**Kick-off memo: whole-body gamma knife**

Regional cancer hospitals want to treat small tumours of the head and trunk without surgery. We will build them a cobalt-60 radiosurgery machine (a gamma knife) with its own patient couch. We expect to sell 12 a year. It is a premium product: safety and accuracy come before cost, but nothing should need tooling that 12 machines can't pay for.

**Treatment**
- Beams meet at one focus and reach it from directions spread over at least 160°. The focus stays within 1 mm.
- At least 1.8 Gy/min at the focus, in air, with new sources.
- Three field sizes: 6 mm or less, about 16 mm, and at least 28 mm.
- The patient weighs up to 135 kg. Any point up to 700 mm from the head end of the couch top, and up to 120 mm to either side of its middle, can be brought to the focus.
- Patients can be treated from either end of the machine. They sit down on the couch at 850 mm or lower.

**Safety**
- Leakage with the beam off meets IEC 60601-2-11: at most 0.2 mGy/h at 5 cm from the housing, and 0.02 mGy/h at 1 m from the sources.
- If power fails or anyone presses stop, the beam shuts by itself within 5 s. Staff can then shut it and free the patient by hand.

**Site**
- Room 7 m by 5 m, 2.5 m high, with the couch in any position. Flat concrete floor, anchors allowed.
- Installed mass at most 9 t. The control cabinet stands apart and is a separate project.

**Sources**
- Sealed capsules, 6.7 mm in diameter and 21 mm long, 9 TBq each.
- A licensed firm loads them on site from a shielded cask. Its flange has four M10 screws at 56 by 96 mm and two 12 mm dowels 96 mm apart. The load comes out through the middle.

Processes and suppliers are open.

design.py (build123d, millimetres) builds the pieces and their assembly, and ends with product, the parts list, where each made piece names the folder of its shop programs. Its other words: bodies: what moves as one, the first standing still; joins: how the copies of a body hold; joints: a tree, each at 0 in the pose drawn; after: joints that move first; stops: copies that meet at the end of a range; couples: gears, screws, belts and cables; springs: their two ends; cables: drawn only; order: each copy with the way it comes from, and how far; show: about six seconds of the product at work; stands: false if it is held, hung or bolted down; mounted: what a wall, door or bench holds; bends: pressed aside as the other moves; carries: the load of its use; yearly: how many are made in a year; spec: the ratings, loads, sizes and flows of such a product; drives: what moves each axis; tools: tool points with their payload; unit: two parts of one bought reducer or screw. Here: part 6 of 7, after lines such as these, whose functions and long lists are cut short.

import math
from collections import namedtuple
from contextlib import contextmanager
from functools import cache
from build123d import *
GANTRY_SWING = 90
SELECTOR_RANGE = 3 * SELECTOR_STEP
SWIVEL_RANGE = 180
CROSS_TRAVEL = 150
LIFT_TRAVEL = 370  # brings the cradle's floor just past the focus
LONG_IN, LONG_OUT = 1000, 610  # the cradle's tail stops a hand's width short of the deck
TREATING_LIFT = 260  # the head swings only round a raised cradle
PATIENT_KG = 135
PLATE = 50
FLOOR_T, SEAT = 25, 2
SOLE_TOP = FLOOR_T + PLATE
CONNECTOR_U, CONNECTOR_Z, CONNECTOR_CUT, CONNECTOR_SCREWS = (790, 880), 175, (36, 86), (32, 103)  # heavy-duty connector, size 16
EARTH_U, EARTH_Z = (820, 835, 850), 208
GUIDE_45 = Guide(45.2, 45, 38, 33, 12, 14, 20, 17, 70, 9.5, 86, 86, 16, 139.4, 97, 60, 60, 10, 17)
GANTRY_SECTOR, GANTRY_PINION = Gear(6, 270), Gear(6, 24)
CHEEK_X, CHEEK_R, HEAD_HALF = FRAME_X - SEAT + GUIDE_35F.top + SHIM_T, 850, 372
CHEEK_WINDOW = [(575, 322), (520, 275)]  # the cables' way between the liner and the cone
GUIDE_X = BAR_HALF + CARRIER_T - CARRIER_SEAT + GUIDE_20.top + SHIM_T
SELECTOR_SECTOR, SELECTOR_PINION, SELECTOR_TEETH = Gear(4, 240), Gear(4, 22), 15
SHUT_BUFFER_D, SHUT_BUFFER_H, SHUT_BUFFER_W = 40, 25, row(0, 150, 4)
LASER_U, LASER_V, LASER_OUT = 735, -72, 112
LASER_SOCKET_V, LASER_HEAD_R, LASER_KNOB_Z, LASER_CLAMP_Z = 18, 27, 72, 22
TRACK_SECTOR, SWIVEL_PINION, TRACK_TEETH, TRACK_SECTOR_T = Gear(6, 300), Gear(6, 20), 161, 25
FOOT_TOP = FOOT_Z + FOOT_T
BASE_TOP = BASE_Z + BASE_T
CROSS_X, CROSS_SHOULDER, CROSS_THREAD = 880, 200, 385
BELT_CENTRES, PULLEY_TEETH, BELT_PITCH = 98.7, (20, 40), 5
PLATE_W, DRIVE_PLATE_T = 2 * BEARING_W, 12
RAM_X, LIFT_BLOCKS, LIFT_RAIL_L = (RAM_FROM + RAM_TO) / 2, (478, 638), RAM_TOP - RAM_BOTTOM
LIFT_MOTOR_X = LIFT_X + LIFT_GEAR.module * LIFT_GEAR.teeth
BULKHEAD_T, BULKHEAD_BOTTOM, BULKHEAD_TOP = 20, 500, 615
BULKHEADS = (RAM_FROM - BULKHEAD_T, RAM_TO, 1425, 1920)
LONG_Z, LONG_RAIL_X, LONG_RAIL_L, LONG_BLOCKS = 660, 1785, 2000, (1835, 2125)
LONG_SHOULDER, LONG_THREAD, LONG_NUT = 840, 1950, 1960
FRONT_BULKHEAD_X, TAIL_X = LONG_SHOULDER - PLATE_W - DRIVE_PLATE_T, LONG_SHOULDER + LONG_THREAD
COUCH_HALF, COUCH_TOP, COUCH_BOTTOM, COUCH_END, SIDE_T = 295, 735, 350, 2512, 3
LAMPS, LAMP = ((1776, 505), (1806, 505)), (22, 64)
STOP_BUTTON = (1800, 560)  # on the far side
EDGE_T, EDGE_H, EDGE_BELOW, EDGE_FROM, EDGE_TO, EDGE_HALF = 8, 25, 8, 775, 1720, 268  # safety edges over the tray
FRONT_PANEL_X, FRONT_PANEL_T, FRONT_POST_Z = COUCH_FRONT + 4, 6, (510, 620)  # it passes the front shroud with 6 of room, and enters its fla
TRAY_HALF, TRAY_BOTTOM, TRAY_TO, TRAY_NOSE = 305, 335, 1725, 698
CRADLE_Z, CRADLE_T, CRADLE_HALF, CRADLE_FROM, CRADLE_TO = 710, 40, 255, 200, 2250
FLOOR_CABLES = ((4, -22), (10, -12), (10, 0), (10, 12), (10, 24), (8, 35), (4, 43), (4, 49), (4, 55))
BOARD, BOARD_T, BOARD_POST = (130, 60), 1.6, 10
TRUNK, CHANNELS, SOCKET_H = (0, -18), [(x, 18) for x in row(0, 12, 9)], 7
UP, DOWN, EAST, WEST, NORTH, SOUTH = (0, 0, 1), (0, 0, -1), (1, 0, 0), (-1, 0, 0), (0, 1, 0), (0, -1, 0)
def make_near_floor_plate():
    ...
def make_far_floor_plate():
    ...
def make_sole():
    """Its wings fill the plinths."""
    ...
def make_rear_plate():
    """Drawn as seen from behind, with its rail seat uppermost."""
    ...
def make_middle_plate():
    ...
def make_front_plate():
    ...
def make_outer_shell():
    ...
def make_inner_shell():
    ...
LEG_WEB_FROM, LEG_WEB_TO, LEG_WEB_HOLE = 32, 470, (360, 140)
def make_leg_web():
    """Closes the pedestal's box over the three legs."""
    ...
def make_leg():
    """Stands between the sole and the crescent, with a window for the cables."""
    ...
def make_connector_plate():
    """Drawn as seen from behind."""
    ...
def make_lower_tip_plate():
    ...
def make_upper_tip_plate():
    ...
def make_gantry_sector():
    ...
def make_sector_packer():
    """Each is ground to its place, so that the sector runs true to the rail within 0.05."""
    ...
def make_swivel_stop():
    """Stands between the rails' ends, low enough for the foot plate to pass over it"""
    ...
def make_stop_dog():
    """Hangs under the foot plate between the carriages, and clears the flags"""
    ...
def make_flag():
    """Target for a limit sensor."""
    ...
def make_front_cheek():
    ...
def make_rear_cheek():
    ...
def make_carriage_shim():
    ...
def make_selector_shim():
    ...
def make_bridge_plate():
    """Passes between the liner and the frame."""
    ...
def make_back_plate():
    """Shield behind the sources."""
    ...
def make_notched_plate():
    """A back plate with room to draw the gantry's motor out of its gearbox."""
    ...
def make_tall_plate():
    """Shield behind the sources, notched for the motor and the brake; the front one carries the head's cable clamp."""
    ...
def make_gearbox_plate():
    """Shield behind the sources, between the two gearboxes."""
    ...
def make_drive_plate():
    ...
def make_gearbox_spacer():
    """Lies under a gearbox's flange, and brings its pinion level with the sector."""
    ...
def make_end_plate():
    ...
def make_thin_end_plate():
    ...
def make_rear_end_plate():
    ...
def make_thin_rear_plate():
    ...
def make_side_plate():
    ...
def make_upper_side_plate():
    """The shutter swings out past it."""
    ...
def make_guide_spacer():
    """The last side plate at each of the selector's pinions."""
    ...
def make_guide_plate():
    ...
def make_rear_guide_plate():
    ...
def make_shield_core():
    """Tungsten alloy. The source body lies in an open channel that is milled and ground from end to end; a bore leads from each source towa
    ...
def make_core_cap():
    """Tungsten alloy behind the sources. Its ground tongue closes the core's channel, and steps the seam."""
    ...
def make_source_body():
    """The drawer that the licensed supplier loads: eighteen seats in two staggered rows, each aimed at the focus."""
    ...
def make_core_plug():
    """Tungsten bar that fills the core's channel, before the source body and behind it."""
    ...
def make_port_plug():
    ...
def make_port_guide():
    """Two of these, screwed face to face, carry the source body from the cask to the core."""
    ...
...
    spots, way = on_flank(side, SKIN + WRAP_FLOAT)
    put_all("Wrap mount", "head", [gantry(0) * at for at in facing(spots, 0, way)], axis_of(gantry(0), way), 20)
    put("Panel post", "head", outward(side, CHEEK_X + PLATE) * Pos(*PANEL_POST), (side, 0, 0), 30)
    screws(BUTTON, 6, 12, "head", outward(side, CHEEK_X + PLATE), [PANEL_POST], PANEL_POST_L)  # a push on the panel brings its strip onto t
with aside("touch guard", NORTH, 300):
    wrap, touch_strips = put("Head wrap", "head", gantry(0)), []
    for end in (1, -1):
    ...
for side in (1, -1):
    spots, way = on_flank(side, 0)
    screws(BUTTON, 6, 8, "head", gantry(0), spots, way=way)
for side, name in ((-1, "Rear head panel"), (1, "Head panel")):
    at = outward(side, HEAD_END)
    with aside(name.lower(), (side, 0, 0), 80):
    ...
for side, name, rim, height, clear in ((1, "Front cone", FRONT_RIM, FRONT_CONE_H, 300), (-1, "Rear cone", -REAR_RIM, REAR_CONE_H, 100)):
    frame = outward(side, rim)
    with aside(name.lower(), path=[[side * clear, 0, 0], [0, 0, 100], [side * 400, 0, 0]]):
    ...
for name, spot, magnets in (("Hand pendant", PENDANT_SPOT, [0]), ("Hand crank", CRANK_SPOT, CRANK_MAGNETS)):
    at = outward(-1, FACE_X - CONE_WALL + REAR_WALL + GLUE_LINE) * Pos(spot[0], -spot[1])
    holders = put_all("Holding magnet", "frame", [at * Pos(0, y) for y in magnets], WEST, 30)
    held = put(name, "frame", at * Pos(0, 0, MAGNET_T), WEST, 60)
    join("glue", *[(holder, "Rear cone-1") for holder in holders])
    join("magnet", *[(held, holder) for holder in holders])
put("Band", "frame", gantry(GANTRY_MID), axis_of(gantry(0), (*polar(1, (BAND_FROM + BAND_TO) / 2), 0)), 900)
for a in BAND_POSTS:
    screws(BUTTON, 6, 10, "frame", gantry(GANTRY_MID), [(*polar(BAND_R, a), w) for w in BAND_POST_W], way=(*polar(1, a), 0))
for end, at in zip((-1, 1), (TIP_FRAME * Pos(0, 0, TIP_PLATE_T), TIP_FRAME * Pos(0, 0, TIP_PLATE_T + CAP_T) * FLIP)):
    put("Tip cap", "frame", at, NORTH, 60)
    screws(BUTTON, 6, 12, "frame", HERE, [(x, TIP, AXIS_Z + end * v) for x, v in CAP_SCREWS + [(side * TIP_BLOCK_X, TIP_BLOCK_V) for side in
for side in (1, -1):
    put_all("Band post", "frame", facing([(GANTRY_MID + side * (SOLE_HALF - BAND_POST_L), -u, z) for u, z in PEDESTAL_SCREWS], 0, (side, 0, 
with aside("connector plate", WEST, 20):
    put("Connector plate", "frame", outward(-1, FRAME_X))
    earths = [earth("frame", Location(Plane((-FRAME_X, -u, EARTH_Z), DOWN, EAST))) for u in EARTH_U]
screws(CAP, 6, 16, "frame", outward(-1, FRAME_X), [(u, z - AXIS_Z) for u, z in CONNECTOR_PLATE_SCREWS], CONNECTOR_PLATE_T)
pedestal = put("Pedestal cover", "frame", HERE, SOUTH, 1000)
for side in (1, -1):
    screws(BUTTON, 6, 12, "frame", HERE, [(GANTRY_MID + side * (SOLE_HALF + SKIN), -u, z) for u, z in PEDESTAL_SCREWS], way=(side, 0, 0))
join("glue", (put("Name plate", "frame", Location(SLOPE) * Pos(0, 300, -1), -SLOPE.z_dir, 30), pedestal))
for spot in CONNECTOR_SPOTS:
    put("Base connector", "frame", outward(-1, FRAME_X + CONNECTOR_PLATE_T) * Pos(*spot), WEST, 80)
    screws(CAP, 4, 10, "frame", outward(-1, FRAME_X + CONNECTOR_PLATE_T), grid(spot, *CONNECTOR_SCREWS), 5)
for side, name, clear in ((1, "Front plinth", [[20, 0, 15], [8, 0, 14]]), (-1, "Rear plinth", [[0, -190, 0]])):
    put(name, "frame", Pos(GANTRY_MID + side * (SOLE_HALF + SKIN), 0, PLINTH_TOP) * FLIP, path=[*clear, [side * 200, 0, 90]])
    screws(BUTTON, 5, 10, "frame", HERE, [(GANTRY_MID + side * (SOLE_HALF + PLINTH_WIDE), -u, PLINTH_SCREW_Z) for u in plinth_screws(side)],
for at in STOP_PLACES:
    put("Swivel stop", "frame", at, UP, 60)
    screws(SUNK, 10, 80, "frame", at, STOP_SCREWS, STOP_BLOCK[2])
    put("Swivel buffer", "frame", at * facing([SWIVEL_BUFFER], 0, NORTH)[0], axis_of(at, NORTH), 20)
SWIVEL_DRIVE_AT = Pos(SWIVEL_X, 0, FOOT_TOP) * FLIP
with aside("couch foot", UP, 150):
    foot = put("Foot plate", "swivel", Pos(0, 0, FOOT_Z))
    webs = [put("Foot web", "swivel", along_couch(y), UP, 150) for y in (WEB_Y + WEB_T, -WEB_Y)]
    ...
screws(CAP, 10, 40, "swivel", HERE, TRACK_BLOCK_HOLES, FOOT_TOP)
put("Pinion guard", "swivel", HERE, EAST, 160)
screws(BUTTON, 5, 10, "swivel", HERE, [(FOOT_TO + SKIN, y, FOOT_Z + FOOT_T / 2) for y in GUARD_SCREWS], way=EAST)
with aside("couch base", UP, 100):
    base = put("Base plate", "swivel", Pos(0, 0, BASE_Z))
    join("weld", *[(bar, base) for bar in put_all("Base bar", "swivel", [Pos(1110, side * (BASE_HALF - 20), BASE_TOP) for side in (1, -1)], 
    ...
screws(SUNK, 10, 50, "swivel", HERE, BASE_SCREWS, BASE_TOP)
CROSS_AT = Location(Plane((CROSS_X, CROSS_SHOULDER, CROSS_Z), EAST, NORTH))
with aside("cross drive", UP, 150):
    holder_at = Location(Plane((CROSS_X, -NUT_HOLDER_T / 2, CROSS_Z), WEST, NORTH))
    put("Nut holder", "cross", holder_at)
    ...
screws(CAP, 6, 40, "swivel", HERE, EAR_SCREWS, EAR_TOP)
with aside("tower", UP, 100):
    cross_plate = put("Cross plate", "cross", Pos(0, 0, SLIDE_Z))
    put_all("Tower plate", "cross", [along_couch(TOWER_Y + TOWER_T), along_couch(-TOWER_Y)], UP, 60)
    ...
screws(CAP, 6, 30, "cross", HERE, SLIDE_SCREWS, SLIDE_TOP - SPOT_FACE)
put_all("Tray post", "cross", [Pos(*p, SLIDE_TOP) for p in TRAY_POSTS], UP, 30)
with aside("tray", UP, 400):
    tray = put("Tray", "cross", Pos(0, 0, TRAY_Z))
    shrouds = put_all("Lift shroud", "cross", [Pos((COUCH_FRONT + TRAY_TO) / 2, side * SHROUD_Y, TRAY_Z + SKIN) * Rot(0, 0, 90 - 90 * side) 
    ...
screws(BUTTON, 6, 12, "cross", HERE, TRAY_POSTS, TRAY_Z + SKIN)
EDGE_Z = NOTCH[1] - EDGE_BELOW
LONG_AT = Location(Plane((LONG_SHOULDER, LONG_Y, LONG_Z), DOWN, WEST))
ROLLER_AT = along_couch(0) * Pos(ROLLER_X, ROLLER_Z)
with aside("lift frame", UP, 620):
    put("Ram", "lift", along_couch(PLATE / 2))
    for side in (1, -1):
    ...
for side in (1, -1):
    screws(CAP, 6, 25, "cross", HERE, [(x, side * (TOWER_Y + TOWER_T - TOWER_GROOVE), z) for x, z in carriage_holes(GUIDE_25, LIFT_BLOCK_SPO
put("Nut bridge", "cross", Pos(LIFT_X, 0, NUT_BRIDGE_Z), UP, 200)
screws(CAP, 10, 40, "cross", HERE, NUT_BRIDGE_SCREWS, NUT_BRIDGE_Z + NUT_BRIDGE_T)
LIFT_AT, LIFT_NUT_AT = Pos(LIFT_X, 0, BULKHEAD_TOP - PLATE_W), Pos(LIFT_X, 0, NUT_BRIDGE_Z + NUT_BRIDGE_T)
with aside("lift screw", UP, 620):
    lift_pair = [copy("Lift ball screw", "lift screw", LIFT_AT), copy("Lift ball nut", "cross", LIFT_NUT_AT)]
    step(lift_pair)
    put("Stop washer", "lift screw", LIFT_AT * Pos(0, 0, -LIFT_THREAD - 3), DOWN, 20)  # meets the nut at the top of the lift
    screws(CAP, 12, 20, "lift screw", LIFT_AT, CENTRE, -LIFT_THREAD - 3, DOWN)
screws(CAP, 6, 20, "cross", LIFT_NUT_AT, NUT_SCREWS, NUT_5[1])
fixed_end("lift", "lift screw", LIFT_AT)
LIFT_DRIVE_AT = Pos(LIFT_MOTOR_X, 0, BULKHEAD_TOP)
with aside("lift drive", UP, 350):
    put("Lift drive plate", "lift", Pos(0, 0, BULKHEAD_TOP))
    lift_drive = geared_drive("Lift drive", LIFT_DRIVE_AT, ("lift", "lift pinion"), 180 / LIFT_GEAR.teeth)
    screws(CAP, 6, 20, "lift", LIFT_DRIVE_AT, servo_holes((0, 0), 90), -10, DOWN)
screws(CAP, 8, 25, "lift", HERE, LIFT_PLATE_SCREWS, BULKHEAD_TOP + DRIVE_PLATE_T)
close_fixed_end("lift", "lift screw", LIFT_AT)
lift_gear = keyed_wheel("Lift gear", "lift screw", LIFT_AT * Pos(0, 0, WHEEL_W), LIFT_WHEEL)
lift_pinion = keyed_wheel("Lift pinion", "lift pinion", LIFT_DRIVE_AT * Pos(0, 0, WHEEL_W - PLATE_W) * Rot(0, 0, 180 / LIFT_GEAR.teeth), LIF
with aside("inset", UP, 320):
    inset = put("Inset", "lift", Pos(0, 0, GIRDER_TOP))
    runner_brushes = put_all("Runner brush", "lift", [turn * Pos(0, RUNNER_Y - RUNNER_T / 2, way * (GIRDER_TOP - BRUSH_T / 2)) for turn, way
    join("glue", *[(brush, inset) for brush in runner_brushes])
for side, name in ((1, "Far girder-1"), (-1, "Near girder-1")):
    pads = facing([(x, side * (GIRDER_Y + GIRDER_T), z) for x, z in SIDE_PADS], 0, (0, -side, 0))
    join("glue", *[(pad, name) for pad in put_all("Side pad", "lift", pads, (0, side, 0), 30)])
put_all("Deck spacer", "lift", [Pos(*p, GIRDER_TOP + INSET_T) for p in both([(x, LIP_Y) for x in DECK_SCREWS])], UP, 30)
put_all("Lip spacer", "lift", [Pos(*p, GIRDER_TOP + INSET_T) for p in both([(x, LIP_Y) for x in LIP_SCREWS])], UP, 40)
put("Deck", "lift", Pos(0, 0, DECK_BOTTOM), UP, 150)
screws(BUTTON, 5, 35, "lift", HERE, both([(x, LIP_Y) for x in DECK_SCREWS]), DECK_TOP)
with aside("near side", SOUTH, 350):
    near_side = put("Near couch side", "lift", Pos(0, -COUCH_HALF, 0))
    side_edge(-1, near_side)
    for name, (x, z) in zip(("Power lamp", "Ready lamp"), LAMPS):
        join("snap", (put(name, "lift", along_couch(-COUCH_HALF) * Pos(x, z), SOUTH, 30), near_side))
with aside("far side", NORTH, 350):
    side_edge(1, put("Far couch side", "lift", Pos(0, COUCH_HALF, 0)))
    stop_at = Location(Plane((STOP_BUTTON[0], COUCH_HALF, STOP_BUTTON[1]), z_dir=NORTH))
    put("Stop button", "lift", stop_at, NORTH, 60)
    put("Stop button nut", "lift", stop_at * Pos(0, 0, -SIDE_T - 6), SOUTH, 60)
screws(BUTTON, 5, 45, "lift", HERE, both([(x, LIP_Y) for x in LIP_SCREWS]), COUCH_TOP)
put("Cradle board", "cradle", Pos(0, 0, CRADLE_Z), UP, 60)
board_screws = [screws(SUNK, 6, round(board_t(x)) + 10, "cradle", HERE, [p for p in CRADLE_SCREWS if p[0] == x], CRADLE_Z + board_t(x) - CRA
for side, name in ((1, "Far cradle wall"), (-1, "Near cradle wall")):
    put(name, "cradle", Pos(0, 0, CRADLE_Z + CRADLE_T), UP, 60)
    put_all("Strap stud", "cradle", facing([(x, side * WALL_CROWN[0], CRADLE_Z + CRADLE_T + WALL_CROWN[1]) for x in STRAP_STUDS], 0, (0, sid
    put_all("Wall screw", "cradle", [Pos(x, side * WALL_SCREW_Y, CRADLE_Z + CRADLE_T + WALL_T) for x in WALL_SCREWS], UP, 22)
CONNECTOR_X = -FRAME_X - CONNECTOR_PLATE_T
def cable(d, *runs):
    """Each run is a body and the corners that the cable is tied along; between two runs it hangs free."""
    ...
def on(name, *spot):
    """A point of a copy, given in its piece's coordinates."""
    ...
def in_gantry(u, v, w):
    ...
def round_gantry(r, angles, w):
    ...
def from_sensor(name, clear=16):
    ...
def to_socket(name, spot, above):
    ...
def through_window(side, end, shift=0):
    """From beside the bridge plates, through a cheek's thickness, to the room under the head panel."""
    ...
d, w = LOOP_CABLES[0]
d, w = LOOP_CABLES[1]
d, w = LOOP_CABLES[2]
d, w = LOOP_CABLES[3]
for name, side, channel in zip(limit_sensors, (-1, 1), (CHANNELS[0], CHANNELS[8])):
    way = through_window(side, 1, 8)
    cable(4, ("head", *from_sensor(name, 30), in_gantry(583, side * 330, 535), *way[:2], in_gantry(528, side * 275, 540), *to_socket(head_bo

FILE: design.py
for side in (1, -1):  # the four slot edges lie in series
    u, v = CHEEK_WINDOW[0][0] - 12, side * (HEAD_HALF + 6)
    cable(3, ("head", in_gantry(u - 25, v, 2 - CHEEK_X - 4.5), in_gantry(u - 25, v, CHEEK_X + 2.5)))
    cable(3, ("head", in_gantry(u, v, CHEEK_X + PLATE - 2.5), in_gantry(u, v, 515), in_gantry(u, side * 330, 515), *through_window(side, 1, -12)[:2], in_gantry(508, side * 275, 535), *to_socket(head_board, CHANNELS[2], 26)))

# ---- The pendant's cord
cord = on("Hand pendant-1", 0, -PENDANT[1] / 2, PENDANT[2] / 2)
cable(6, ("frame", cord, (*cord[:2], 900), (-640, -CONNECTOR_U[0], 600), (-560, -CONNECTOR_U[0], CONNECTOR_Z + 30), (CONNECTOR_X - 26, -CONNECTOR_U[0], CONNECTOR_Z + 30)))

# ---- The laser: its loop outside, then its lead along the inside of the cone
cable(12, ("frame", on("Laser-1", 82, 0, 132), on("Laser-1", 125, 0, 132), (805, -LASER_U, 1130), (745, -LASER_U, 960), on("Laser plug-1", 130, 0, 96), on("Laser plug-1", 65, 0, 96)))
cable(4, ("frame", on("Laser plug-1", 0, 0, -12), *[in_gantry(r, LASER_SOCKET_V, w) for r, w in ((LASER_U, 552), (834, 552), (1074, 247), (1074, 140))], *round_gantry(1074, (8, 16, 24, 32, 38.5), 140),
          *[on(web, *spot) for spot in ((455, 235, -6), (*LEG_WEB_HOLE, -16), (*LEG_WEB_HOLE, 85))], (0, -CONNECTOR_U[0], CONNECTOR_Z + 26), (CONNECTOR_X, -CONNECTOR_U[0], CONNECTOR_Z + 26)))

# ---- Earth: from each connector's earth contact to a screw of its own on the frame
EARTH_BEND_Z = EARTH_Z - 45


def from_earth(name):
    return [on(name, TERMINAL_L, 0, BARREL_D / 2), on(name, EARTH_Z - EARTH_BEND_Z, 0, BARREL_D / 2)]


for name, u in zip(earths[::2], (CONNECTOR_U[0] + 12, CONNECTOR_U[1] - 12)):
    tail, x = from_earth(name), CONNECTOR_X + 44
    cable(3, ("frame", *tail, (x, *tail[1][1:]), (x, -u, CONNECTOR_Z - 38), (CONNECTOR_X, -u, CONNECTOR_Z - 38)))

# ---- To the couch: a flat bundle leaves the pedestal and lies loose on the floor, with a bow of slack for the swivel
FOOT_CABLE_Z = FOOT_TOP - ELBOW_Z


def to_foot(d, y, rest, *more, start=None):
    start, low = start or [(CONNECTOR_X, -CONNECTOR_U[1], CONNECTOR_Z + y - 14)], d / 2 + 0.5
    _, back, z = start[-1]
    leaving = [*start, (-y, back, z), (-y, -780, z), (-y, -600, SOLE_TOP + low), (-y, -380, SOLE_TOP + low), (-y, -270, low), (-y, -150, low)]
    bow = [(150, 110 + y, low), (330 + y, 110 + y, low), (330 + y, y, low), (490, y, low)]
    cable(d, ("frame", *leaving), ("swivel", *bow, (650, y, FOOT_CABLE_Z), *rest), *more)


def under_base(y):
    """Past the swivel motor, through the far web and back under the base."""
    x, out = 910 - y, 224 + y
    return [(760, y + 30, FOOT_CABLE_Z), (x, y + 30, FOOT_CABLE_Z), (x, out, FOOT_CABLE_Z), (1000, out, 145), (1070, out, 145), (1180, out, 200)]


def lift_loop(x, *rest):
    return "lift", (x, -150, 590), (x, 0, 590), *rest


def behind_slide(y, x):
    """Up through the base, into a rolling loop behind the cross plate."""
    out, up = 224 + y, BASE_CABLE_WAY[0]
    return [*under_base(y), (up, out, 200), (up, out, 285), (1535, out, 316), (x, out, 316), (x, -110, 316)]


def to_lift_frame(d, y, x, *rest):
    """On from the cross slide in a loop over the tray."""
    to_foot(d, y, behind_slide(y, x), ("cross", (x, -110, 385), (x, 80, 385), (x, 80, 460), (x, -150, 460)), lift_loop(x, *rest))


def bulkhead_hole(x, side, dy=0, dz=0):
    return x, side * CABLE_HOLES[1][0] + dy, CABLE_HOLES[1][1] + dz


BOARD_FRONT = BULKHEADS[3] + BULKHEAD_T + BOARD_POST + 45
to_foot(*FLOOR_CABLES[0], [(690, 0, 160), *reversed(from_sensor(swivel_sensor, 20))])
to_foot(*FLOOR_CABLES[1], [(760, -70, FOOT_CABLE_Z), (CROSS_X + BELT_CENTRES, -70, FOOT_CABLE_Z), (CROSS_X + BELT_CENTRES, -70, CROSS_Z), on(cross_motor[0], 0, 0, -7 - SERVO_L - SERVO_PLUG_L)])
to_foot(*FLOOR_CABLES[2], [on(swivel_drive[0], -36 - SERVO_L - SERVO_PLUG_L, 0, ELBOW_Z)])
to_lift_frame(*FLOOR_CABLES[3], 1590, (1590, 70, 590), (1590, 70, 520), (LIFT_MOTOR_X + 60, -90, 520), (LIFT_MOTOR_X, -90, 460), on(lift_drive[0], 0, -90, INLINE_PLUG[2]), on(lift_drive[0], *INLINE_PLUG))
to_lift_frame(*FLOOR_CABLES[4], 1602, (1602, 185, 590), bulkhead_hole(1480, 1, -5), bulkhead_hole(1030, 1, -13, 3.3), on(long_motor[0], 0, 0, -7 - SERVO_L - SERVO_PLUG_L))
to_lift_frame(*FLOOR_CABLES[5], 1614, (1614, 190, 590), bulkhead_hole(1750, 1), bulkhead_hole(BOARD_FRONT, 1), *to_socket(couch_board, TRUNK, 45))
for name, (d, y) in zip(cross_sensors, FLOOR_CABLES[6:]):
    tail = from_sensor(name, 22)
    to_foot(d, y, [*under_base(y), (1400, 224 + y, 210), (1400, tail[1][1], 210), *reversed(tail)])
d, y = FLOOR_CABLES[8]
to_foot(d, y, behind_slide(y, 1624), ("cross", (1624, -110, 352), (1624, SLIDE_EARTH[1], 352), *reversed(from_earth(slide_earth))), start=from_earth(earths[1]))
for name, k, channel in zip(lift_sensors, (0, 1), CHANNELS[6:]):
    x, tail = 1572 + 7 * k, from_sensor(name, 16 + 6 * k)
    cable(4, ("cross", *tail, (*tail[1][:2], 460), (x, tail[1][1], 460), (x, 40, 460), (x, -150, 460)), lift_loop(x, (x, 170 + 6 * k, 604), bulkhead_hole(1750, 1, -12 + 6 * k, 12), bulkhead_hole(BOARD_FRONT - 10, 1, -12 + 6 * k, 12), *to_socket(couch_board, channel, 35)))
tail = from_sensor(front_sensor)
cable(4, ("lift", *tail, bulkhead_hole(tail[1][0], -1), bulkhead_hole(BOARD_FRONT - 10, -1), *to_socket(couch_board, CHANNELS[0], 35)))
tail = from_sensor(tail_sensor)
cable(4, ("lift", *tail, (tail[1][0], *TAIL_CABLE_HOLE), (TAIL_X - 80, *TAIL_CABLE_HOLE), (2300, -100, 640), *to_socket(couch_board, CHANNELS[1], 45)))
lead, socket = on(cross_encoder, 0, -ENCODER_D / 2, ENCODER_H / 2), on(cross_motor[0], -8, 0, -7 - SERVO_L - SERVO_PLUG_L / 2)
cable(4, ("swivel", lead, (*lead[:2], 177), (lead[0], -100, 177), (930, -100, 200), (930, socket[1], socket[2]), socket))
lead, socket = on(long_encoder, 0, 0, ENCODER_H), on(long_motor[0], 0, 8, -7 - SERVO_L - SERVO_PLUG_L / 2)
way = [(lead[0] + 30, *lead[1:]), *[(x, TAIL_CABLE_HOLE[0] + 7, TAIL_CABLE_HOLE[1]) for x in (lead[0] + 30, TAIL_X - 80)], (2300, -90, 630)]
cable(4, ("lift", lead, *way, *[bulkhead_hole(x, -1, 8, 10) for x in (2020, socket[0])], (socket[0], 100, socket[2]), socket))
for k, (x, _) in enumerate(LAMPS):
    cable(3, ("lift", (x, 14 - COUCH_HALF, 528), (x, -200 + 10 * k, 528), bulkhead_hole(1880, -1, -5 + 10 * k, -12), bulkhead_hole(BOARD_FRONT - 5, -1, -5 + 10 * k, -12), *to_socket(couch_board, CHANNELS[2 + k], 40)))
for k in (0, 1):
    x = STOP_BUTTON[0] + 8 * k - 4
    cable(4, ("lift", (x, COUCH_HALF - 47, STOP_BUTTON[1]), (x, 205, STOP_BUTTON[1]), bulkhead_hole(1880, 1, 12 - 6 * k, -12), bulkhead_hole(BOARD_FRONT + 10, 1, 12 - 6 * k, -12), *to_socket(couch_board, CHANNELS[4 + k], 55)))
for side in (1, -1):
    y, z, x = side * (COUCH_HALF - SIDE_T - EDGE_T / 2), EDGE_Z + EDGE_H / 2, FRONT_PANEL_X + FRONT_PANEL_T + EDGE_T / 2
    cable(3, ("lift", (EDGE_FROM, y, z), (x, y, z), (x, side * EDGE_HALF, z)))
    hole = [bulkhead_hole(at, side, -15 * side, -3) for at in (1860, BOARD_FRONT)]
    cable(3, ("lift", (EDGE_TO, y, z), (1760, y, z), (1800, side * 200, z), *hole, *to_socket(couch_board, CHANNELS[8], 45)))
    x, z = TRAY_EDGE[1] - 15, TRAY_BOTTOM + EDGE_H / 2
    up = 1562 + 3 * side
    cable(3, ("cross", (x, side * TRAY_HALF, z), (x, side * 100, z), (x, side * 100, 400), (up, side * 100, 400), (up, 60, 400), (up, 60, 460), (up, -150, 460)), lift_loop(up, (up, 165, 600), bulkhead_hole(1750, 1, 3 * side, 18), bulkhead_hole(BOARD_FRONT, 1, 3 * side, 18), *to_socket(couch_board, CHANNELS[8], 50)))

if __name__ == "__main__":
    assembly = Compound(children=[
        *[at * make_near_floor_plate() for at in PLACES["Near floor plate"]],  # Near floor plate
        *[at * make_far_floor_plate() for at in PLACES["Far floor plate"]],  # Far floor plate
        *[at * make_sole() for at in PLACES["Sole"]],  # Sole
        *[at * make_rear_plate() for at in PLACES["Rear plate"]],  # Rear plate
        *[at * make_middle_plate() for at in PLACES["Middle plate"]],  # Middle plate
        *[at * make_front_plate() for at in PLACES["Front plate"]],  # Front plate
        *[at * make_outer_shell() for at in PLACES["Outer shell"]],  # Outer shell
        *[at * make_inner_shell() for at in PLACES["Inner shell"]],  # Inner shell
        *[at * make_leg() for at in PLACES["Leg"]],  # Leg
        *[at * make_leg_web() for at in PLACES["Leg web"]],  # Leg web
        *[at * make_connector_plate() for at in PLACES["Connector plate"]],  # Connector plate
        *[at * make_lower_tip_plate() for at in PLACES["Lower tip plate"]],  # Lower tip plate
        *[at * make_upper_tip_plate() for at in PLACES["Upper tip plate"]],  # Upper tip plate
        *[at * make_front_cheek() for at in PLACES["Front cheek"]],  # Front cheek
        *[at * make_rear_cheek() for at in PLACES["Rear cheek"]],  # Rear cheek
        *[at * make_drive_plate() for at in PLACES["Drive plate"]],  # Drive plate
        *[at * make_foot_plate() for at in PLACES["Foot plate"]],  # Foot plate
        *[at * make_foot_web() for at in PLACES["Foot web"]],  # Foot web
        *[at * make_foot_wing() for at in PLACES["Foot wing"]],  # Foot wing
        *[at * make_foot_wall() for at in PLACES["Foot wall"]],  # Foot wall
        *[at * make_base_plate() for at in PLACES["Base plate"]],  # Base plate
        *[at * make_base_bar() for at in PLACES["Base bar"]],  # Base bar
        *[at * make_cross_plate() for at in PLACES["Cross plate"]],  # Cross plate
        *[at * make_tower_plate() for at in PLACES["Tower plate"]],  # Tower plate
        *[at * make_ram() for at in PLACES["Ram"]],  # Ram
        *[at * make_bulkhead() for at in PLACES["Bulkhead"]],  # Bulkhead
        *[at * make_front_bulkhead() for at in PLACES["Front bulkhead"]],  # Front bulkhead
        *[at * make_tail_bar() for at in PLACES["Tail bar"]],  # Tail bar
        *[at * make_far_girder() for at in PLACES["Far girder"]],  # Far girder
        *[at * make_near_girder() for at in PLACES["Near girder"]],  # Near girder
        *[at * make_bridge_plate() for at in PLACES["Bridge plate"]],  # Bridge plate
        *[at * make_back_plate() for at in PLACES["Back plate"]],  # Back plate
        *[at * make_notched_plate() for at in PLACES["Notched plate"]],  # Notched plate
        *[at * make_tall_plate() for at in PLACES["Tall plate"]],  # Tall plate
        *[at * make_gearbox_plate() for at in PLACES["Gearbox plate"]],  # Gearbox plate
        *[at * make_end_plate() for at in PLACES["End plate"]],  # End plate
        *[at * make_thin_end_plate() for at in PLACES["Thin end plate"]],  # Thin end plate
        *[at * make_rear_end_plate() for at in PLACES["Rear end plate"]],  # Rear end plate
        *[at * make_thin_rear_plate() for at in PLACES["Thin rear plate"]],  # Thin rear plate
        *[at * make_side_plate() for at in PLACES["Side plate"]],  # Side plate
        *[at * make_upper_side_plate() for at in PLACES["Upper side plate"]],  # Upper side plate
        *[at * make_guide_spacer() for at in PLACES["Guide spacer"]],  # Guide spacer
        *[at * make_guide_plate() for at in PLACES["Guide plate"]],  # Guide plate
        *[at * make_rear_guide_plate() for at in PLACES["Rear guide plate"]],  # Rear guide plate
        *[at * make_carrier() for at in PLACES["Carrier"]],  # Carrier
        *[at * make_rear_carrier() for at in PLACES["Rear carrier"]],  # Rear carrier
        *[at * make_port_guide() for at in PLACES["Port guide"]],  # Port guide
        *[at * make_dock_plate() for at in PLACES["Dock plate"]],  # Dock plate
        *[at * make_port_plug() for at in PLACES["Port plug"]],  # Port plug
        *[at * make_port_cover() for at in PLACES["Port cover"]],  # Port cover
        *[at * make_cross_drive_plate() for at in PLACES["Cross drive plate"]],  # Cross drive plate
        *[at * make_cross_end_bar() for at in PLACES["Cross end bar"]],  # Cross end bar
        *[at * make_lift_drive_plate() for at in PLACES["Lift drive plate"]],  # Lift drive plate
        *[at * make_runner() for at in PLACES["Runner"]],  # Runner
        *[at * make_flag() for at in PLACES["Flag"]],  # Flag
        *[at * make_sector_packer() for at in PLACES["Sector packer"]],  # Sector packer
        *[at * make_gearbox_spacer() for at in PLACES["Gearbox spacer"]],  # Gearbox spacer
        *[at * make_swivel_stop() for at in PLACES["Swivel stop"]],  # Swivel stop
        *[at * make_stop_dog() for at in PLACES["Stop dog"]],  # Stop dog
        *[at * make_roller_bracket() for at in PLACES["Roller bracket"]],  # Roller bracket
        *[at * make_source_body() for at in PLACES["Source body"]],  # Source body
        *[at * make_collimator_bar() for at in PLACES["Collimator bar"]],  # Collimator bar
        *[at * make_wing_bar() for at in PLACES["Wing bar"]],  # Wing bar
        *[at * make_spring_arm() for at in PLACES["Spring arm"]],  # Spring arm
        *[at * make_spring_post() for at in PLACES["Spring post"]],  # Spring post
        *[at * make_bearing_housing() for at in PLACES["Bearing housing"]],  # Bearing housing
        *[at * make_nut_holder() for at in PLACES["Nut holder"]],  # Nut holder
        *[at * make_nut_bridge() for at in PLACES["Nut bridge"]],  # Nut bridge
        *[at * make_shutter_spring() for at in PLACES["Shutter spring"]],  # Shutter spring
        *[at * make_gantry_sector() for at in PLACES["Gantry sector"]],  # Gantry sector
        *[at * make_selector_sector() for at in PLACES["Selector sector"]],  # Selector sector
        *[at * make_swivel_sector() for at in PLACES["Swivel sector"]],  # Swivel sector
        *[at * make_gantry_pinion() for at in PLACES["Gantry pinion"]],  # Gantry pinion
        *[at * make_selector_pinion() for at in PLACES["Selector pinion"]],  # Selector pinion
        *[at * make_swivel_pinion() for at in PLACES["Swivel pinion"]],  # Swivel pinion
        *[at * make_lift_pinion() for at in PLACES["Lift pinion"]],  # Lift pinion

        *[at * make_lift_gear() for at in PLACES["Lift gear"]],  # Lift gear
        *[at * make_front_cone() for at in PLACES["Front cone"]],  # Front cone
        *[at * make_rear_cone() for at in PLACES["Rear cone"]],  # Rear cone
        *[at * make_deck() for at in PLACES["Deck"]],  # Deck
        *[at * make_far_cradle_wall() for at in PLACES["Far cradle wall"]],  # Far cradle wall
        *[at * make_near_cradle_wall() for at in PLACES["Near cradle wall"]],  # Near cradle wall
        *[at * make_cover_block() for at in PLACES["Cover block"]],  # Cover block
        *[at * make_tip_block() for at in PLACES["Tip block"]],  # Tip block
        *[at * make_head_wrap() for at in PLACES["Head wrap"]],  # Head wrap
        *[at * make_panel_block() for at in PLACES["Panel block"]],  # Panel block
        *[at * make_head_panel() for at in PLACES["Head panel"]],  # Head panel
        *[at * make_rear_head_panel() for at in PLACES["Rear head panel"]],  # Rear head panel
        *[at * make_tip_cap() for at in PLACES["Tip cap"]],  # Tip cap
        *[at * make_near_couch_side() for at in PLACES["Near couch side"]],  # Near couch side
        *[at * make_far_couch_side() for at in PLACES["Far couch side"]],  # Far couch side
        *[at * make_band() for at in PLACES["Band"]],  # Band
        *[at * make_lower_band() for at in PLACES["Lower band"]],  # Lower band
        *[at * make_inset() for at in PLACES["Inset"]],  # Inset
        *[at * make_front_panel() for at in PLACES["Front panel"]],  # Front panel
        *[at * make_warning_plate() for at in PLACES["Warning plate"]],  # Warning plate
        *[at * make_name_plate() for at in PLACES["Name plate"]],  # Name plate
        *[at * make_laser_backing() for at in PLACES["Laser backing"]],  # Laser backing
        *[at * make_laser_mount() for at in PLACES["Laser mount"]],  # Laser mount
        *[at * make_inset_bar() for at in PLACES["Inset bar"]],  # Inset bar
        *[at * make_liner_half() for at in PLACES["Liner half"]],  # Liner half
        *[at * make_pedestal_cover() for at in PLACES["Pedestal cover"]],  # Pedestal cover
        *[at * make_front_plinth() for at in PLACES["Front plinth"]],  # Front plinth
        *[at * make_rear_plinth() for at in PLACES["Rear plinth"]],  # Rear plinth
        *[at * make_tray() for at in PLACES["Tray"]],  # Tray
        *[at * make_lift_shroud() for at in PLACES["Lift shroud"]],  # Lift shroud
        *[at * make_front_shroud() for at in PLACES["Front shroud"]],  # Front shroud
        *[at * make_rear_shroud() for at in PLACES["Rear shroud"]],  # Rear shroud
        *[at * make_far_skirt() for at in PLACES["Far skirt"]],  # Far skirt
        *[at * make_near_skirt() for at in PLACES["Near skirt"]],  # Near skirt
        *[at * make_rear_skirt() for at in PLACES["Rear skirt"]],  # Rear skirt
        *[at * make_front_skirt() for at in PLACES["Front skirt"]],  # Front skirt
        *[at * make_pinion_guard() for at in PLACES["Pinion guard"]],  # Pinion guard
        *[at * make_lamp_shade() for at in PLACES["Lamp shade"]],  # Lamp shade
        *[at * make_interlock_board() for at in PLACES["Interlock board"]],  # Interlock board
        *[at * make_carriage_shim() for at in PLACES["Carriage shim"]],  # Carriage shim
        *[at * make_selector_shim() for at in PLACES["Selector shim"]],  # Selector shim
        *[at * make_shroud_guide() for at in PLACES["Shroud guide"]],  # Shroud guide
        *[at * make_gantry_rail() for at in PLACES["Gantry rail"]],  # Gantry rail
        *[at * make_gantry_carriage() for at in PLACES["Gantry carriage"]],  # Gantry carriage
        *[at * make_selector_rail() for at in PLACES["Selector rail"]],  # Selector rail
        *[at * make_selector_carriage() for at in PLACES["Selector carriage"]],  # Selector carriage
        *[at * make_inner_swivel_rail() for at in PLACES["Inner swivel rail"]],  # Inner swivel rail
        *[at * make_inner_swivel_carriage() for at in PLACES["Inner swivel carriage"]],  # Inner swivel carriage
        *[at * make_outer_swivel_rail() for at in PLACES["Outer swivel rail"]],  # Outer swivel rail
        *[at * make_outer_swivel_carriage() for at in PLACES["Outer swivel carriage"]],  # Outer swivel carriage
        *[at * make_cross_rail() for at in PLACES["Cross rail"]],  # Cross rail
        *[at * make_cross_carriage() for at in PLACES["Cross carriage"]],  # Cross carriage
        *[at * make_lift_rail() for at in PLACES["Lift rail"]],  # Lift rail
        *[at * make_lift_carriage() for at in PLACES["Lift carriage"]],  # Lift carriage
        *[at * make_long_rail() for at in PLACES["Long rail"]],  # Long rail
        *[at * make_long_carriage() for at in PLACES["Long carriage"]],  # Long carriage
        *[at * make_cross_ball_screw() for at in PLACES["Cross ball screw"]],  # Cross ball screw
        *[at * make_cross_ball_nut() for at in PLACES["Cross ball nut"]],  # Cross ball nut
        *[at * make_lift_ball_screw() for at in PLACES["Lift ball screw"]],  # Lift ball screw
        *[at * make_lift_ball_nut() for at in PLACES["Lift ball nut"]],  # Lift ball nut
        *[at * make_long_ball_screw() for at in PLACES["Long ball screw"]],  # Long ball screw
        *[at * make_long_ball_nut() for at in PLACES["Long ball nut"]],  # Long ball nut
        *[at * make_gantry_drive() for at in PLACES["Gantry drive"]],  # Gantry drive
        *[at * make_gantry_drive_shaft() for at in PLACES["Gantry drive shaft"]],  # Gantry drive shaft
        *[at * make_gantry_brake() for at in PLACES["Gantry brake"]],  # Gantry brake
        *[at * make_gantry_brake_shaft() for at in PLACES["Gantry brake shaft"]],  # Gantry brake shaft
        *[at * make_selector_drive() for at in PLACES["Selector drive"]],  # Selector drive
        *[at * make_selector_drive_shaft() for at in PLACES["Selector drive shaft"]],  # Selector drive shaft
        *[at * make_selector_damper() for at in PLACES["Selector damper"]],  # Selector damper
        *[at * make_selector_damper_shaft() for at in PLACES["Selector damper shaft"]],  # Selector damper shaft
        *[at * make_lift_drive() for at in PLACES["Lift drive"]],  # Lift drive
        *[at * make_lift_drive_shaft() for at in PLACES["Lift drive shaft"]],  # Lift drive shaft
        *[at * make_swivel_drive() for at in PLACES["Swivel drive"]],  # Swivel drive
        *[at * make_swivel_drive_shaft() for at in PLACES["Swivel drive shaft"]],  # Swivel drive shaft
        *[at * make_slide_servo() for at in PLACES["Slide servo"]],  # Slide servo
        *[at * make_slide_servo_shaft() for at in PLACES["Slide servo shaft"]],  # Slide servo shaft
        *[at * make_long_servo() for at in PLACES["Long servo"]],  # Long servo
        *[at * make_long_servo_shaft() for at in PLACES["Long servo shaft"]],  # Long servo shaft
        *[at * make_thrust_inner_ring() for at in PLACES["Thrust inner ring"]],  # Thrust inner ring
        *[at * make_end_inner_ring() for at in PLACES["End inner ring"]],  # End inner ring
        *[at * make_thrust_outer_ring() for at in PLACES["Thrust outer ring"]],  # Thrust outer ring
        *[at * make_end_outer_ring() for at in PLACES["End outer ring"]],  # End outer ring
        *[at * make_lock_nut() for at in PLACES["Lock nut"]],  # Lock nut
        *[at * make_motor_pulley() for at in PLACES["Motor pulley"]],  # Motor pulley
        *[at * make_screw_pulley() for at in PLACES["Screw pulley"]],  # Screw pulley
        *[at * make_timing_belt() for at in PLACES["Timing belt"]],  # Timing belt
        *[at * make_tie_rod(TIE_ROD_L) for at in PLACES["Tie rod"]],  # Tie rod
        *[at * make_tie_rod(SHIELD_ROD_L) for at in PLACES["Shield rod"]],  # Shield rod
        *[at * make_tie_nut() for at in PLACES["Tie nut"]],  # Tie nut
        *[at * make_tie_washer() for at in PLACES["Tie washer"]],  # Tie washer
        *[at * make_motor_nut() for at in PLACES["Motor nut"]],  # Motor nut
        *[at * make_motor_washer() for at in PLACES["Motor washer"]],  # Motor washer
        *[at * make_earth_washer() for at in PLACES["Earth washer"]],  # Earth washer
        *[at * make_earth_terminal() for at in PLACES["Earth terminal"]],  # Earth terminal
        *[at * make_stop_washer() for at in PLACES["Stop washer"]],  # Stop washer
        *[at * make_circlip() for at in PLACES["Circlip"]],  # Circlip
        *[at * make_side_pad() for at in PLACES["Side pad"]],  # Side pad
        *[at * make_side_safety_edge() for at in PLACES["Side safety edge"]],  # Side safety edge
        *[at * make_front_safety_edge() for at in PLACES["Front safety edge"]],  # Front safety edge
        *[at * make_tray_safety_edge() for at in PLACES["Tray safety edge"]],  # Tray safety edge
        *[at * make_slot_safety_edge() for at in PLACES["Slot safety edge"]],  # Slot safety edge
        *[at * make_touch_strip() for at in PLACES["Touch strip"]],  # Touch strip
        *[at * make_panel_strip() for at in PLACES["Panel strip"]],  # Panel strip
        *[at * make_wrap_mount() for at in PLACES["Wrap mount"]],  # Wrap mount
        *[at * make_slot_brush() for at in PLACES["Slot brush"]],  # Slot brush
        *[at * make_runner_brush() for at in PLACES["Runner brush"]],  # Runner brush
        *[at * make_holding_magnet() for at in PLACES["Holding magnet"]],  # Holding magnet
        *[at * make_hand_pendant() for at in PLACES["Hand pendant"]],  # Hand pendant
        *[at * make_hand_crank() for at in PLACES["Hand crank"]],  # Hand crank
        *[at * make_threaded_insert() for at in PLACES["Threaded insert"]],  # Threaded insert
        *[at * make_lip_spacer() for at in PLACES["Lip spacer"]],  # Lip spacer
        *[at * make_deck_spacer() for at in PLACES["Deck spacer"]],  # Deck spacer
        *[at * make_panel_post() for at in PLACES["Panel post"]],  # Panel post
        *[at * make_band_post() for at in PLACES["Band post"]],  # Band post
        *[at * make_tray_post() for at in PLACES["Tray post"]],  # Tray post
        *[at * make_front_post() for at in PLACES["Front post"]],  # Front post
        *[at * make_stop_post() for at in PLACES["Stop post"]],  # Stop post
        *[at * make_board_post() for at in PLACES["Board post"]],  # Board post
        *[at * make_sensor() for at in PLACES["Sensor"]],  # Sensor
        *[at * make_limit_sensor() for at in PLACES["Limit sensor"]],  # Limit sensor
        *[at * make_sensor_nut() for at in PLACES["Sensor nut"]],  # Sensor nut
        *[at * make_loop_clamp() for at in PLACES["Loop clamp"]],  # Loop clamp
        *[at * make_head_clamp() for at in PLACES["Head clamp"]],  # Head clamp
        *[at * make_floor_clamp() for at in PLACES["Floor clamp"]],  # Floor clamp
        *[at * make_scale_tape() for at in PLACES["Scale tape"]],  # Scale tape
        *[at * make_scale_reader() for at in PLACES["Scale reader"]],  # Scale reader
        *[at * make_selector_scale() for at in PLACES["Selector scale"]],  # Selector scale
        *[at * make_selector_reader() for at in PLACES["Selector reader"]],  # Selector reader
        *[at * make_screw_encoder() for at in PLACES["Screw encoder"]],  # Screw encoder
        *[at * make_encoder_magnet() for at in PLACES["Encoder magnet"]],  # Encoder magnet
        *[at * make_buffer() for at in PLACES["Buffer"]],  # Buffer
        *[at * make_shut_buffer() for at in PLACES["Shut buffer"]],  # Shut buffer
        *[at * make_swivel_buffer() for at in PLACES["Swivel buffer"]],  # Swivel buffer
        *[at * make_support_roller() for at in PLACES["Support roller"]],  # Support roller
        *[at * make_roller_axle() for at in PLACES["Roller axle"]],  # Roller axle
        *[at * make_source() for at in PLACES["Source"]],  # Source
        *[at * make_shield_core() for at in PLACES["Shield core"]],  # Shield core
        *[at * make_core_cap() for at in PLACES["Core cap"]],  # Core cap
        *[at * make_shutter_block() for at in PLACES["Shutter block"]],  # Shutter block
        *[at * make_core_plug() for at in PLACES["Core plug"]],  # Core plug
        *[at * make_fine_collimator() for at in PLACES["Fine collimator"]],  # Fine collimator
        *[at * make_small_collimator() for at in PLACES["Small collimator"]],  # Small collimator
        *[at * make_large_collimator() for at in PLACES["Large collimator"]],  # Large collimator
        *[at * make_cradle_board() for at in PLACES["Cradle board"]],  # Cradle board
        *[at * make_wall_screw() for at in PLACES["Wall screw"]],  # Wall screw
        *[at * make_base_connector() for at in PLACES["Base connector"]],  # Base connector
        *[at * make_laser() for at in PLACES["Laser"]],  # Laser
        *[at * make_laser_knob() for at in PLACES["Laser knob"]],  # Laser knob
        *[at * make_strap_stud() for at in PLACES["Strap stud"]],  # Strap stud
        *[at * make_laser_plug() for at in PLACES["Laser plug"]],  # Laser plug
        *[at * make_laser_plug_nut() for at in PLACES["Laser plug nut"]],  # Laser plug nut
        *[at * make_beam_lamp() for at in PLACES["Beam lamp"]],  # Beam lamp
        *[at * make_ready_lamp() for at in PLACES["Ready lamp"]],  # Ready lamp
        *[at * make_power_lamp() for at in PLACES["Power lamp"]],  # Power lamp
        *[at * make_stop_button() for at in PLACES["Stop button"]],  # Stop button
        *[at * make_stop_button_nut() for at in PLACES["Stop button nut"]],  # Stop button nut
        *[at * make_dowel(10, 32) for at in PLACES["Dowel 10x32"]],  # Dowel 10x32
        *[at * make_set_screw(16, 25) for at in PLACES["Set screw M16x25"]],  # Set screw M16x25
        *[at * make_cap_screw(12, 40) for at in PLACES["Cap screw M12x40"]],  # Cap screw M12x40
        *[at * make_cap_screw(8, 40) for at in PLACES["Cap screw M8x40"]],  # Cap screw M8x40
        *[at * make_countersunk_screw(6, 40) for at in PLACES["Countersunk screw M6x40"]],  # Countersunk screw M6x40
        *[at * make_button_screw(6, 10) for at in PLACES["Button screw M6x10"]],  # Button screw M6x10
        *[at * make_cap_screw(20, 50) for at in PLACES["Cap screw M20x50"]],  # Cap screw M20x50
        *[at * make_dowel(12, 70) for at in PLACES["Dowel 12x70"]],  # Dowel 12x70
        *[at * make_cap_screw(5, 25) for at in PLACES["Cap screw M5x25"]],  # Cap screw M5x25
        *[at * make_cap_screw(5, 50) for at in PLACES["Cap screw M5x50"]],  # Cap screw M5x50
        *[at * make_dowel(12, 90) for at in PLACES["Dowel 12x90"]],  # Dowel 12x90
        *[at * make_cap_screw(12, 90) for at in PLACES["Cap screw M12x90"]],  # Cap screw M12x90
        *[at * make_cap_screw(8, 35) for at in PLACES["Cap screw M8x35"]],  # Cap screw M8x35
        *[at * make_set_screw(10, 12) for at in PLACES["Set screw M10x12"]],  # Set screw M10x12
        *[at * make_cap_screw(16, 50) for at in PLACES["Cap screw M16x50"]],  # Cap screw M16x50
        *[at * make_countersunk_screw(12, 50) for at in PLACES["Countersunk screw M12x50"]],  # Countersunk screw M12x50
        *[at * make_button_screw(8, 25) for at in PLACES["Button screw M8x25"]],  # Button screw M8x25
        *[at * make_dowel(8, 32) for at in PLACES["Dowel 8x32"]],  # Dowel 8x32
        *[at * make_countersunk_screw(8, 30) for at in PLACES["Countersunk screw M8x30"]],  # Countersunk screw M8x30
        *[at * make_cap_screw(5, 20) for at in PLACES["Cap screw M5x20"]],  # Cap screw M5x20
        *[at * make_dowel(6, 35) for at in PLACES["Dowel 6x35"]],  # Dowel 6x35
        *[at * make_cap_screw(6, 35) for at in PLACES["Cap screw M6x35"]],  # Cap screw M6x35
        *[at * make_dowel(6, 30) for at in PLACES["Dowel 6x30"]],  # Dowel 6x30
        *[at * make_set_screw(20, 45) for at in PLACES["Set screw M20x45"]],  # Set screw M20x45
        *[at * make_set_screw(20, 60) for at in PLACES["Set screw M20x60"]],  # Set screw M20x60
        *[at * make_countersunk_screw(5, 25) for at in PLACES["Countersunk screw M5x25"]],  # Countersunk screw M5x25
        *[at * make_countersunk_screw(10, 35) for at in PLACES["Countersunk screw M10x35"]],  # Countersunk screw M10x35
        *[at * make_countersunk_screw(5, 40) for at in PLACES["Countersunk screw M5x40"]],  # Countersunk screw M5x40
        *[at * make_dowel(10, 70) for at in PLACES["Dowel 10x70"]],  # Dowel 10x70
        *[at * make_dowel(12, 80) for at in PLACES["Dowel 12x80"]],  # Dowel 12x80
        *[at * make_dowel(20, 200) for at in PLACES["Dowel 20x200"]],  # Dowel 20x200
        *[at * make_cap_screw(10, 70) for at in PLACES["Cap screw M10x70"]],  # Cap screw M10x70
        *[at * make_cap_screw(16, 110) for at in PLACES["Cap screw M16x110"]],  # Cap screw M16x110
        *[at * make_countersunk_screw(8, 70) for at in PLACES["Countersunk screw M8x70"]],  # Countersunk screw M8x70
        *[at * make_set_screw(6, 10) for at in PLACES["Set screw M6x10"]],  # Set screw M6x10
        *[at * make_cap_screw(8, 30) for at in PLACES["Cap screw M8x30"]],  # Cap screw M8x30
        *[at * make_cap_screw(4, 16) for at in PLACES["Cap screw M4x16"]],  # Cap screw M4x16
        *[at * make_cap_screw(3, 6) for at in PLACES["Cap screw M3x6"]],  # Cap screw M3x6
        *[at * make_set_screw(8, 8) for at in PLACES["Set screw M8x8"]],  # Set screw M8x8
        *[at * make_countersunk_screw(10, 30) for at in PLACES["Countersunk screw M10x30"]],  # Countersunk screw M10x30
        *[at * make_set_screw(10, 16) for at in PLACES["Set screw M10x16"]],  # Set screw M10x16
        *[at * make_button_screw(6, 12) for at in PLACES["Button screw M6x12"]],  # Button screw M6x12
        *[at * make_button_screw(6, 8) for at in PLACES["Button screw M6x8"]],  # Button screw M6x8
        *[at * make_button_screw(6, 20) for at in PLACES["Button screw M6x20"]],  # Button screw M6x20
        *[at * make_cap_screw(6, 20) for at in PLACES["Cap screw M6x20"]],  # Cap screw M6x20
        *[at * make_countersunk_screw(8, 40) for at in PLACES["Countersunk screw M8x40"]],  # Countersunk screw M8x40
        *[at * make_cap_screw(6, 10) for at in PLACES["Cap screw M6x10"]],  # Cap screw M6x10
        *[at * make_cap_screw(6, 16) for at in PLACES["Cap screw M6x16"]],  # Cap screw M6x16
        *[at * make_cap_screw(4, 10) for at in PLACES["Cap screw M4x10"]],  # Cap screw M4x10
        *[at * make_button_screw(5, 10) for at in PLACES["Button screw M5x10"]],  # Button screw M5x10
        *[at * make_countersunk_screw(10, 80) for at in PLACES["Countersunk screw M10x80"]],  # Countersunk screw M10x80
        *[at * make_cap_screw(6, 25) for at in PLACES["Cap screw M6x25"]],  # Cap screw M6x25
        *[at * make_set_screw(6, 12) for at in PLACES["Set screw M6x12"]],  # Set screw M6x12
        *[at * make_cap_screw(10, 45) for at in PLACES["Cap screw M10x45"]],  # Cap screw M10x45
        *[at * make_cap_screw(10, 40) for at in PLACES["Cap screw M10x40"]],  # Cap screw M10x40

        *[at * make_countersunk_screw(10, 50) for at in PLACES["Countersunk screw M10x50"]],  # Countersunk screw M10x50
        *[at * make_set_screw(4, 6) for at in PLACES["Set screw M4x6"]],  # Set screw M4x6
        *[at * make_set_screw(4, 10) for at in PLACES["Set screw M4x10"]],  # Set screw M4x10
        *[at * make_cap_screw(4, 12) for at in PLACES["Cap screw M4x12"]],  # Cap screw M4x12
        *[at * make_cap_screw(6, 40) for at in PLACES["Cap screw M6x40"]],  # Cap screw M6x40
        *[at * make_dowel(10, 40) for at in PLACES["Dowel 10x40"]],  # Dowel 10x40
        *[at * make_cap_screw(12, 45) for at in PLACES["Cap screw M12x45"]],  # Cap screw M12x45
        *[at * make_cap_screw(6, 30) for at in PLACES["Cap screw M6x30"]],  # Cap screw M6x30
        *[at * make_countersunk_screw(6, 30) for at in PLACES["Countersunk screw M6x30"]],  # Countersunk screw M6x30
        *[at * make_countersunk_screw(5, 16) for at in PLACES["Countersunk screw M5x16"]],  # Countersunk screw M5x16
        *[at * make_cap_screw(5, 10) for at in PLACES["Cap screw M5x10"]],  # Cap screw M5x10
        *[at * make_cap_screw(10, 35) for at in PLACES["Cap screw M10x35"]],  # Cap screw M10x35
        *[at * make_cap_screw(8, 25) for at in PLACES["Cap screw M8x25"]],  # Cap screw M8x25
        *[at * make_countersunk_screw(6, 12) for at in PLACES["Countersunk screw M6x12"]],  # Countersunk screw M6x12
        *[at * make_cap_screw(12, 20) for at in PLACES["Cap screw M12x20"]],  # Cap screw M12x20
        *[at * make_set_screw(6, 8) for at in PLACES["Set screw M6x8"]],  # Set screw M6x8
        *[at * make_button_screw(5, 35) for at in PLACES["Button screw M5x35"]],  # Button screw M5x35
        *[at * make_button_screw(5, 45) for at in PLACES["Button screw M5x45"]],  # Button screw M5x45
        *[at * make_countersunk_screw(6, 50) for at in PLACES["Countersunk screw M6x50"]],  # Countersunk screw M6x50
        *[at * make_countersunk_screw(6, 45) for at in PLACES["Countersunk screw M6x45"]],  # Countersunk screw M6x45
        *[at * make_countersunk_screw(6, 35) for at in PLACES["Countersunk screw M6x35"]],  # Countersunk screw M6x35
    ])


def hinge(name, on, at, axis=UP, **more):
    return {"name": name, "type": "hinge", "on": on, "moves": name, "at": rounded(at.position), "axis": rounded(axis_of(at, axis)), **more}


def slide(name, on, moves, at, axis, low, high, **more):
    return {"name": name, "type": "slide", "on": on, "moves": moves, "at": at, "axis": list(axis), "range": [low, high], **more}


GANTRY_RATIO, SELECTOR_RATIO, SWIVEL_RATIO = (a.teeth / b.teeth for a, b in ((GANTRY_SECTOR, GANTRY_PINION), (SELECTOR_SECTOR, SELECTOR_PINION), (TRACK_SECTOR, SWIVEL_PINION)))

product = {
    "name": "Crescent-gantry cobalt-60 radiosurgery machine",
    "yearly": 12,
    "pieces": PIECES,
    "bodies": BODIES,
    "joins": JOINS,
    # The controller keeps the couch out of the head's path: the head swings only round a raised cradle, and the cross slide
    # and the swivel have their whole range only with the cradle drawn back. In the room, they move only while the pendant's enabling key is held.
    "joints": [
        {"name": "gantry", "type": "hinge", "on": "frame", "moves": "head", **GANTRY_AXIS, "range": [-GANTRY_SWING, GANTRY_SWING], "after": {"lift": TREATING_LIFT}},
        {"name": "selector", "type": "hinge", "on": "head", "moves": "selector", **GANTRY_AXIS, "range": [-SELECTOR_RANGE, 0]},
        hinge("swivel", "frame", Pos(0, 0, FLOOR_T + GUIDE_45.high), range=[0, SWIVEL_RANGE]),
        slide("cross", "swivel", "cross", [RAM_X, 0, BASE_TOP], NORTH, -CROSS_TRAVEL, CROSS_TRAVEL, after={"long": -LONG_OUT}),
        slide("lift", "cross", "lift", [RAM_X, 0, LIFT_BLOCKS[0]], UP, 0, LIFT_TRAVEL),
        slide("long", "lift", "cradle", [LONG_NUT, 0, LONG_Z], WEST, -LONG_OUT, LONG_IN),
        hinge("gantry pinion", "head", GANTRY_DRIVE_AT, DOWN),
        hinge("brake pinion", "head", GANTRY_BRAKE_AT, DOWN),
        hinge("selector pinion", "head", SELECTOR_DRIVE_AT),
        hinge("damper pinion", "head", DAMPER_AT),
        hinge("swivel pinion", "swivel", SWIVEL_DRIVE_AT, DOWN),
        hinge("cross screw", "swivel", CROSS_AT),
        hinge("cross motor", "swivel", CROSS_AT * Pos(BELT_CENTRES, 0, PLATE_W)),
        hinge("lift screw", "lift", LIFT_AT),
        hinge("lift pinion", "lift", LIFT_DRIVE_AT),
        hinge("long screw", "lift", LONG_AT),
        hinge("long motor", "lift", LONG_AT * Pos(BELT_CENTRES, 0, PLATE_W)),
        hinge("support roller", "lift", ROLLER_AT),
    ],
    "couples": [
        {"follows": "gantry pinion", "drive": "gantry", "ratio": GANTRY_RATIO, "between": [gantry_pinion, gantry_sector]},
        {"follows": "brake pinion", "drive": "gantry", "ratio": GANTRY_RATIO, "between": [brake_pinion, gantry_sector]},
        {"follows": "selector pinion", "drive": "selector", "ratio": -SELECTOR_RATIO, "between": [selector_pinion, selector_sectors[0]]},
        {"follows": "damper pinion", "drive": "selector", "ratio": -SELECTOR_RATIO, "between": [damper_pinion, selector_sectors[1]]},
        {"follows": "swivel pinion", "drive": "swivel", "ratio": SWIVEL_RATIO, "between": [swivel_pinion, swivel_sector]},
        {"follows": "cross screw", "drive": "cross", "ratio": -360 / LEAD["Cross"], "between": cross_pair, "unit": True},
        cross_belt,
        {"follows": "lift screw", "drive": "lift", "ratio": 360 / LEAD["Lift"], "between": lift_pair, "unit": True},
        {"follows": "lift pinion", "drive": "lift screw", "ratio": -1, "between": [lift_pinion, lift_gear]},
        {"follows": "long screw", "drive": "long", "ratio": -360 / LEAD["Long"], "between": long_pair, "unit": True},
        long_belt,
        {"follows": "support roller", "drive": "long", "between": [roller[0], "Cradle board-1"], "friction": True},
    ],
    # Without current the selector's clutch parts its pinion from gearbox and motor, and the spring shuts it onto its buffers in 0.5 to 4 s, against the damper.
    # The spring turns it with 740 N m at the large apertures and 210 when shut; its weight resists with 400 and 65 at the worst, and carriages and seals with about 60.
    "springs": [{"copy": shutter_spring, "from": ["selector", rounded(on(shutter_spring, 0, 0, 0))], "to": ["head", rounded(on(shutter_spring, 0, 0, SPRING_L))]}],
    "stops": [{"joint": "selector", "at": 0, "between": [shut_buffers[0], lower_plates[int(GUIDE_X + SHUT_BUFFER_W[0]) // PLATE]]}],
    "bends": [[slot_brushes[side], other] for side in (1, -1) for other in (cheeks[side], *slot_edges[side])] + [[brush, other] for k, brush in enumerate(runner_brushes) for other in (f"Runner-{k + 1}", *[pair[k] for pair in board_screws])],
    # The safety brake holds 47 kN m by a pinion, key and gearbox of its own. The long slide has no brake: after a stop, 200 N draws the cradle out.
    # Rated: the motor's torque times the ratios, less 10 to 20% in the gearing. Speeds are the controller's limits.
    "drives": [
        {"joint": "gantry", "by": gantry_drive, "rated": 22800, "peak": 36000, "speed": 4, "brake": True},
        {"joint": "selector", "by": selector_drive, "rated": 2480, "peak": 3200, "speed": 9, "brake": False},
        {"joint": "swivel", "by": swivel_drive, "rated": 1600, "peak": 3200, "speed": 6, "brake": True},
        {"joint": "cross", "by": cross_motor, "rated": 2700, "peak": 8000, "speed": 20, "brake": True},
        {"joint": "lift", "by": lift_drive, "rated": 12000, "peak": 24000, "speed": 20, "brake": True},
        {"joint": "long", "by": long_motor, "rated": 1350, "peak": 4000, "speed": 50, "brake": False},
    ],
    "tools": [{"on": "Cradle board-1", "at": [1050, 0, CRADLE_Z + CRADLE_T], "payload_kg": PATIENT_KG}],
    "carries": [{"on": ["Cradle board-1"], "newtons": round(9.81 * PATIENT_KG)}],
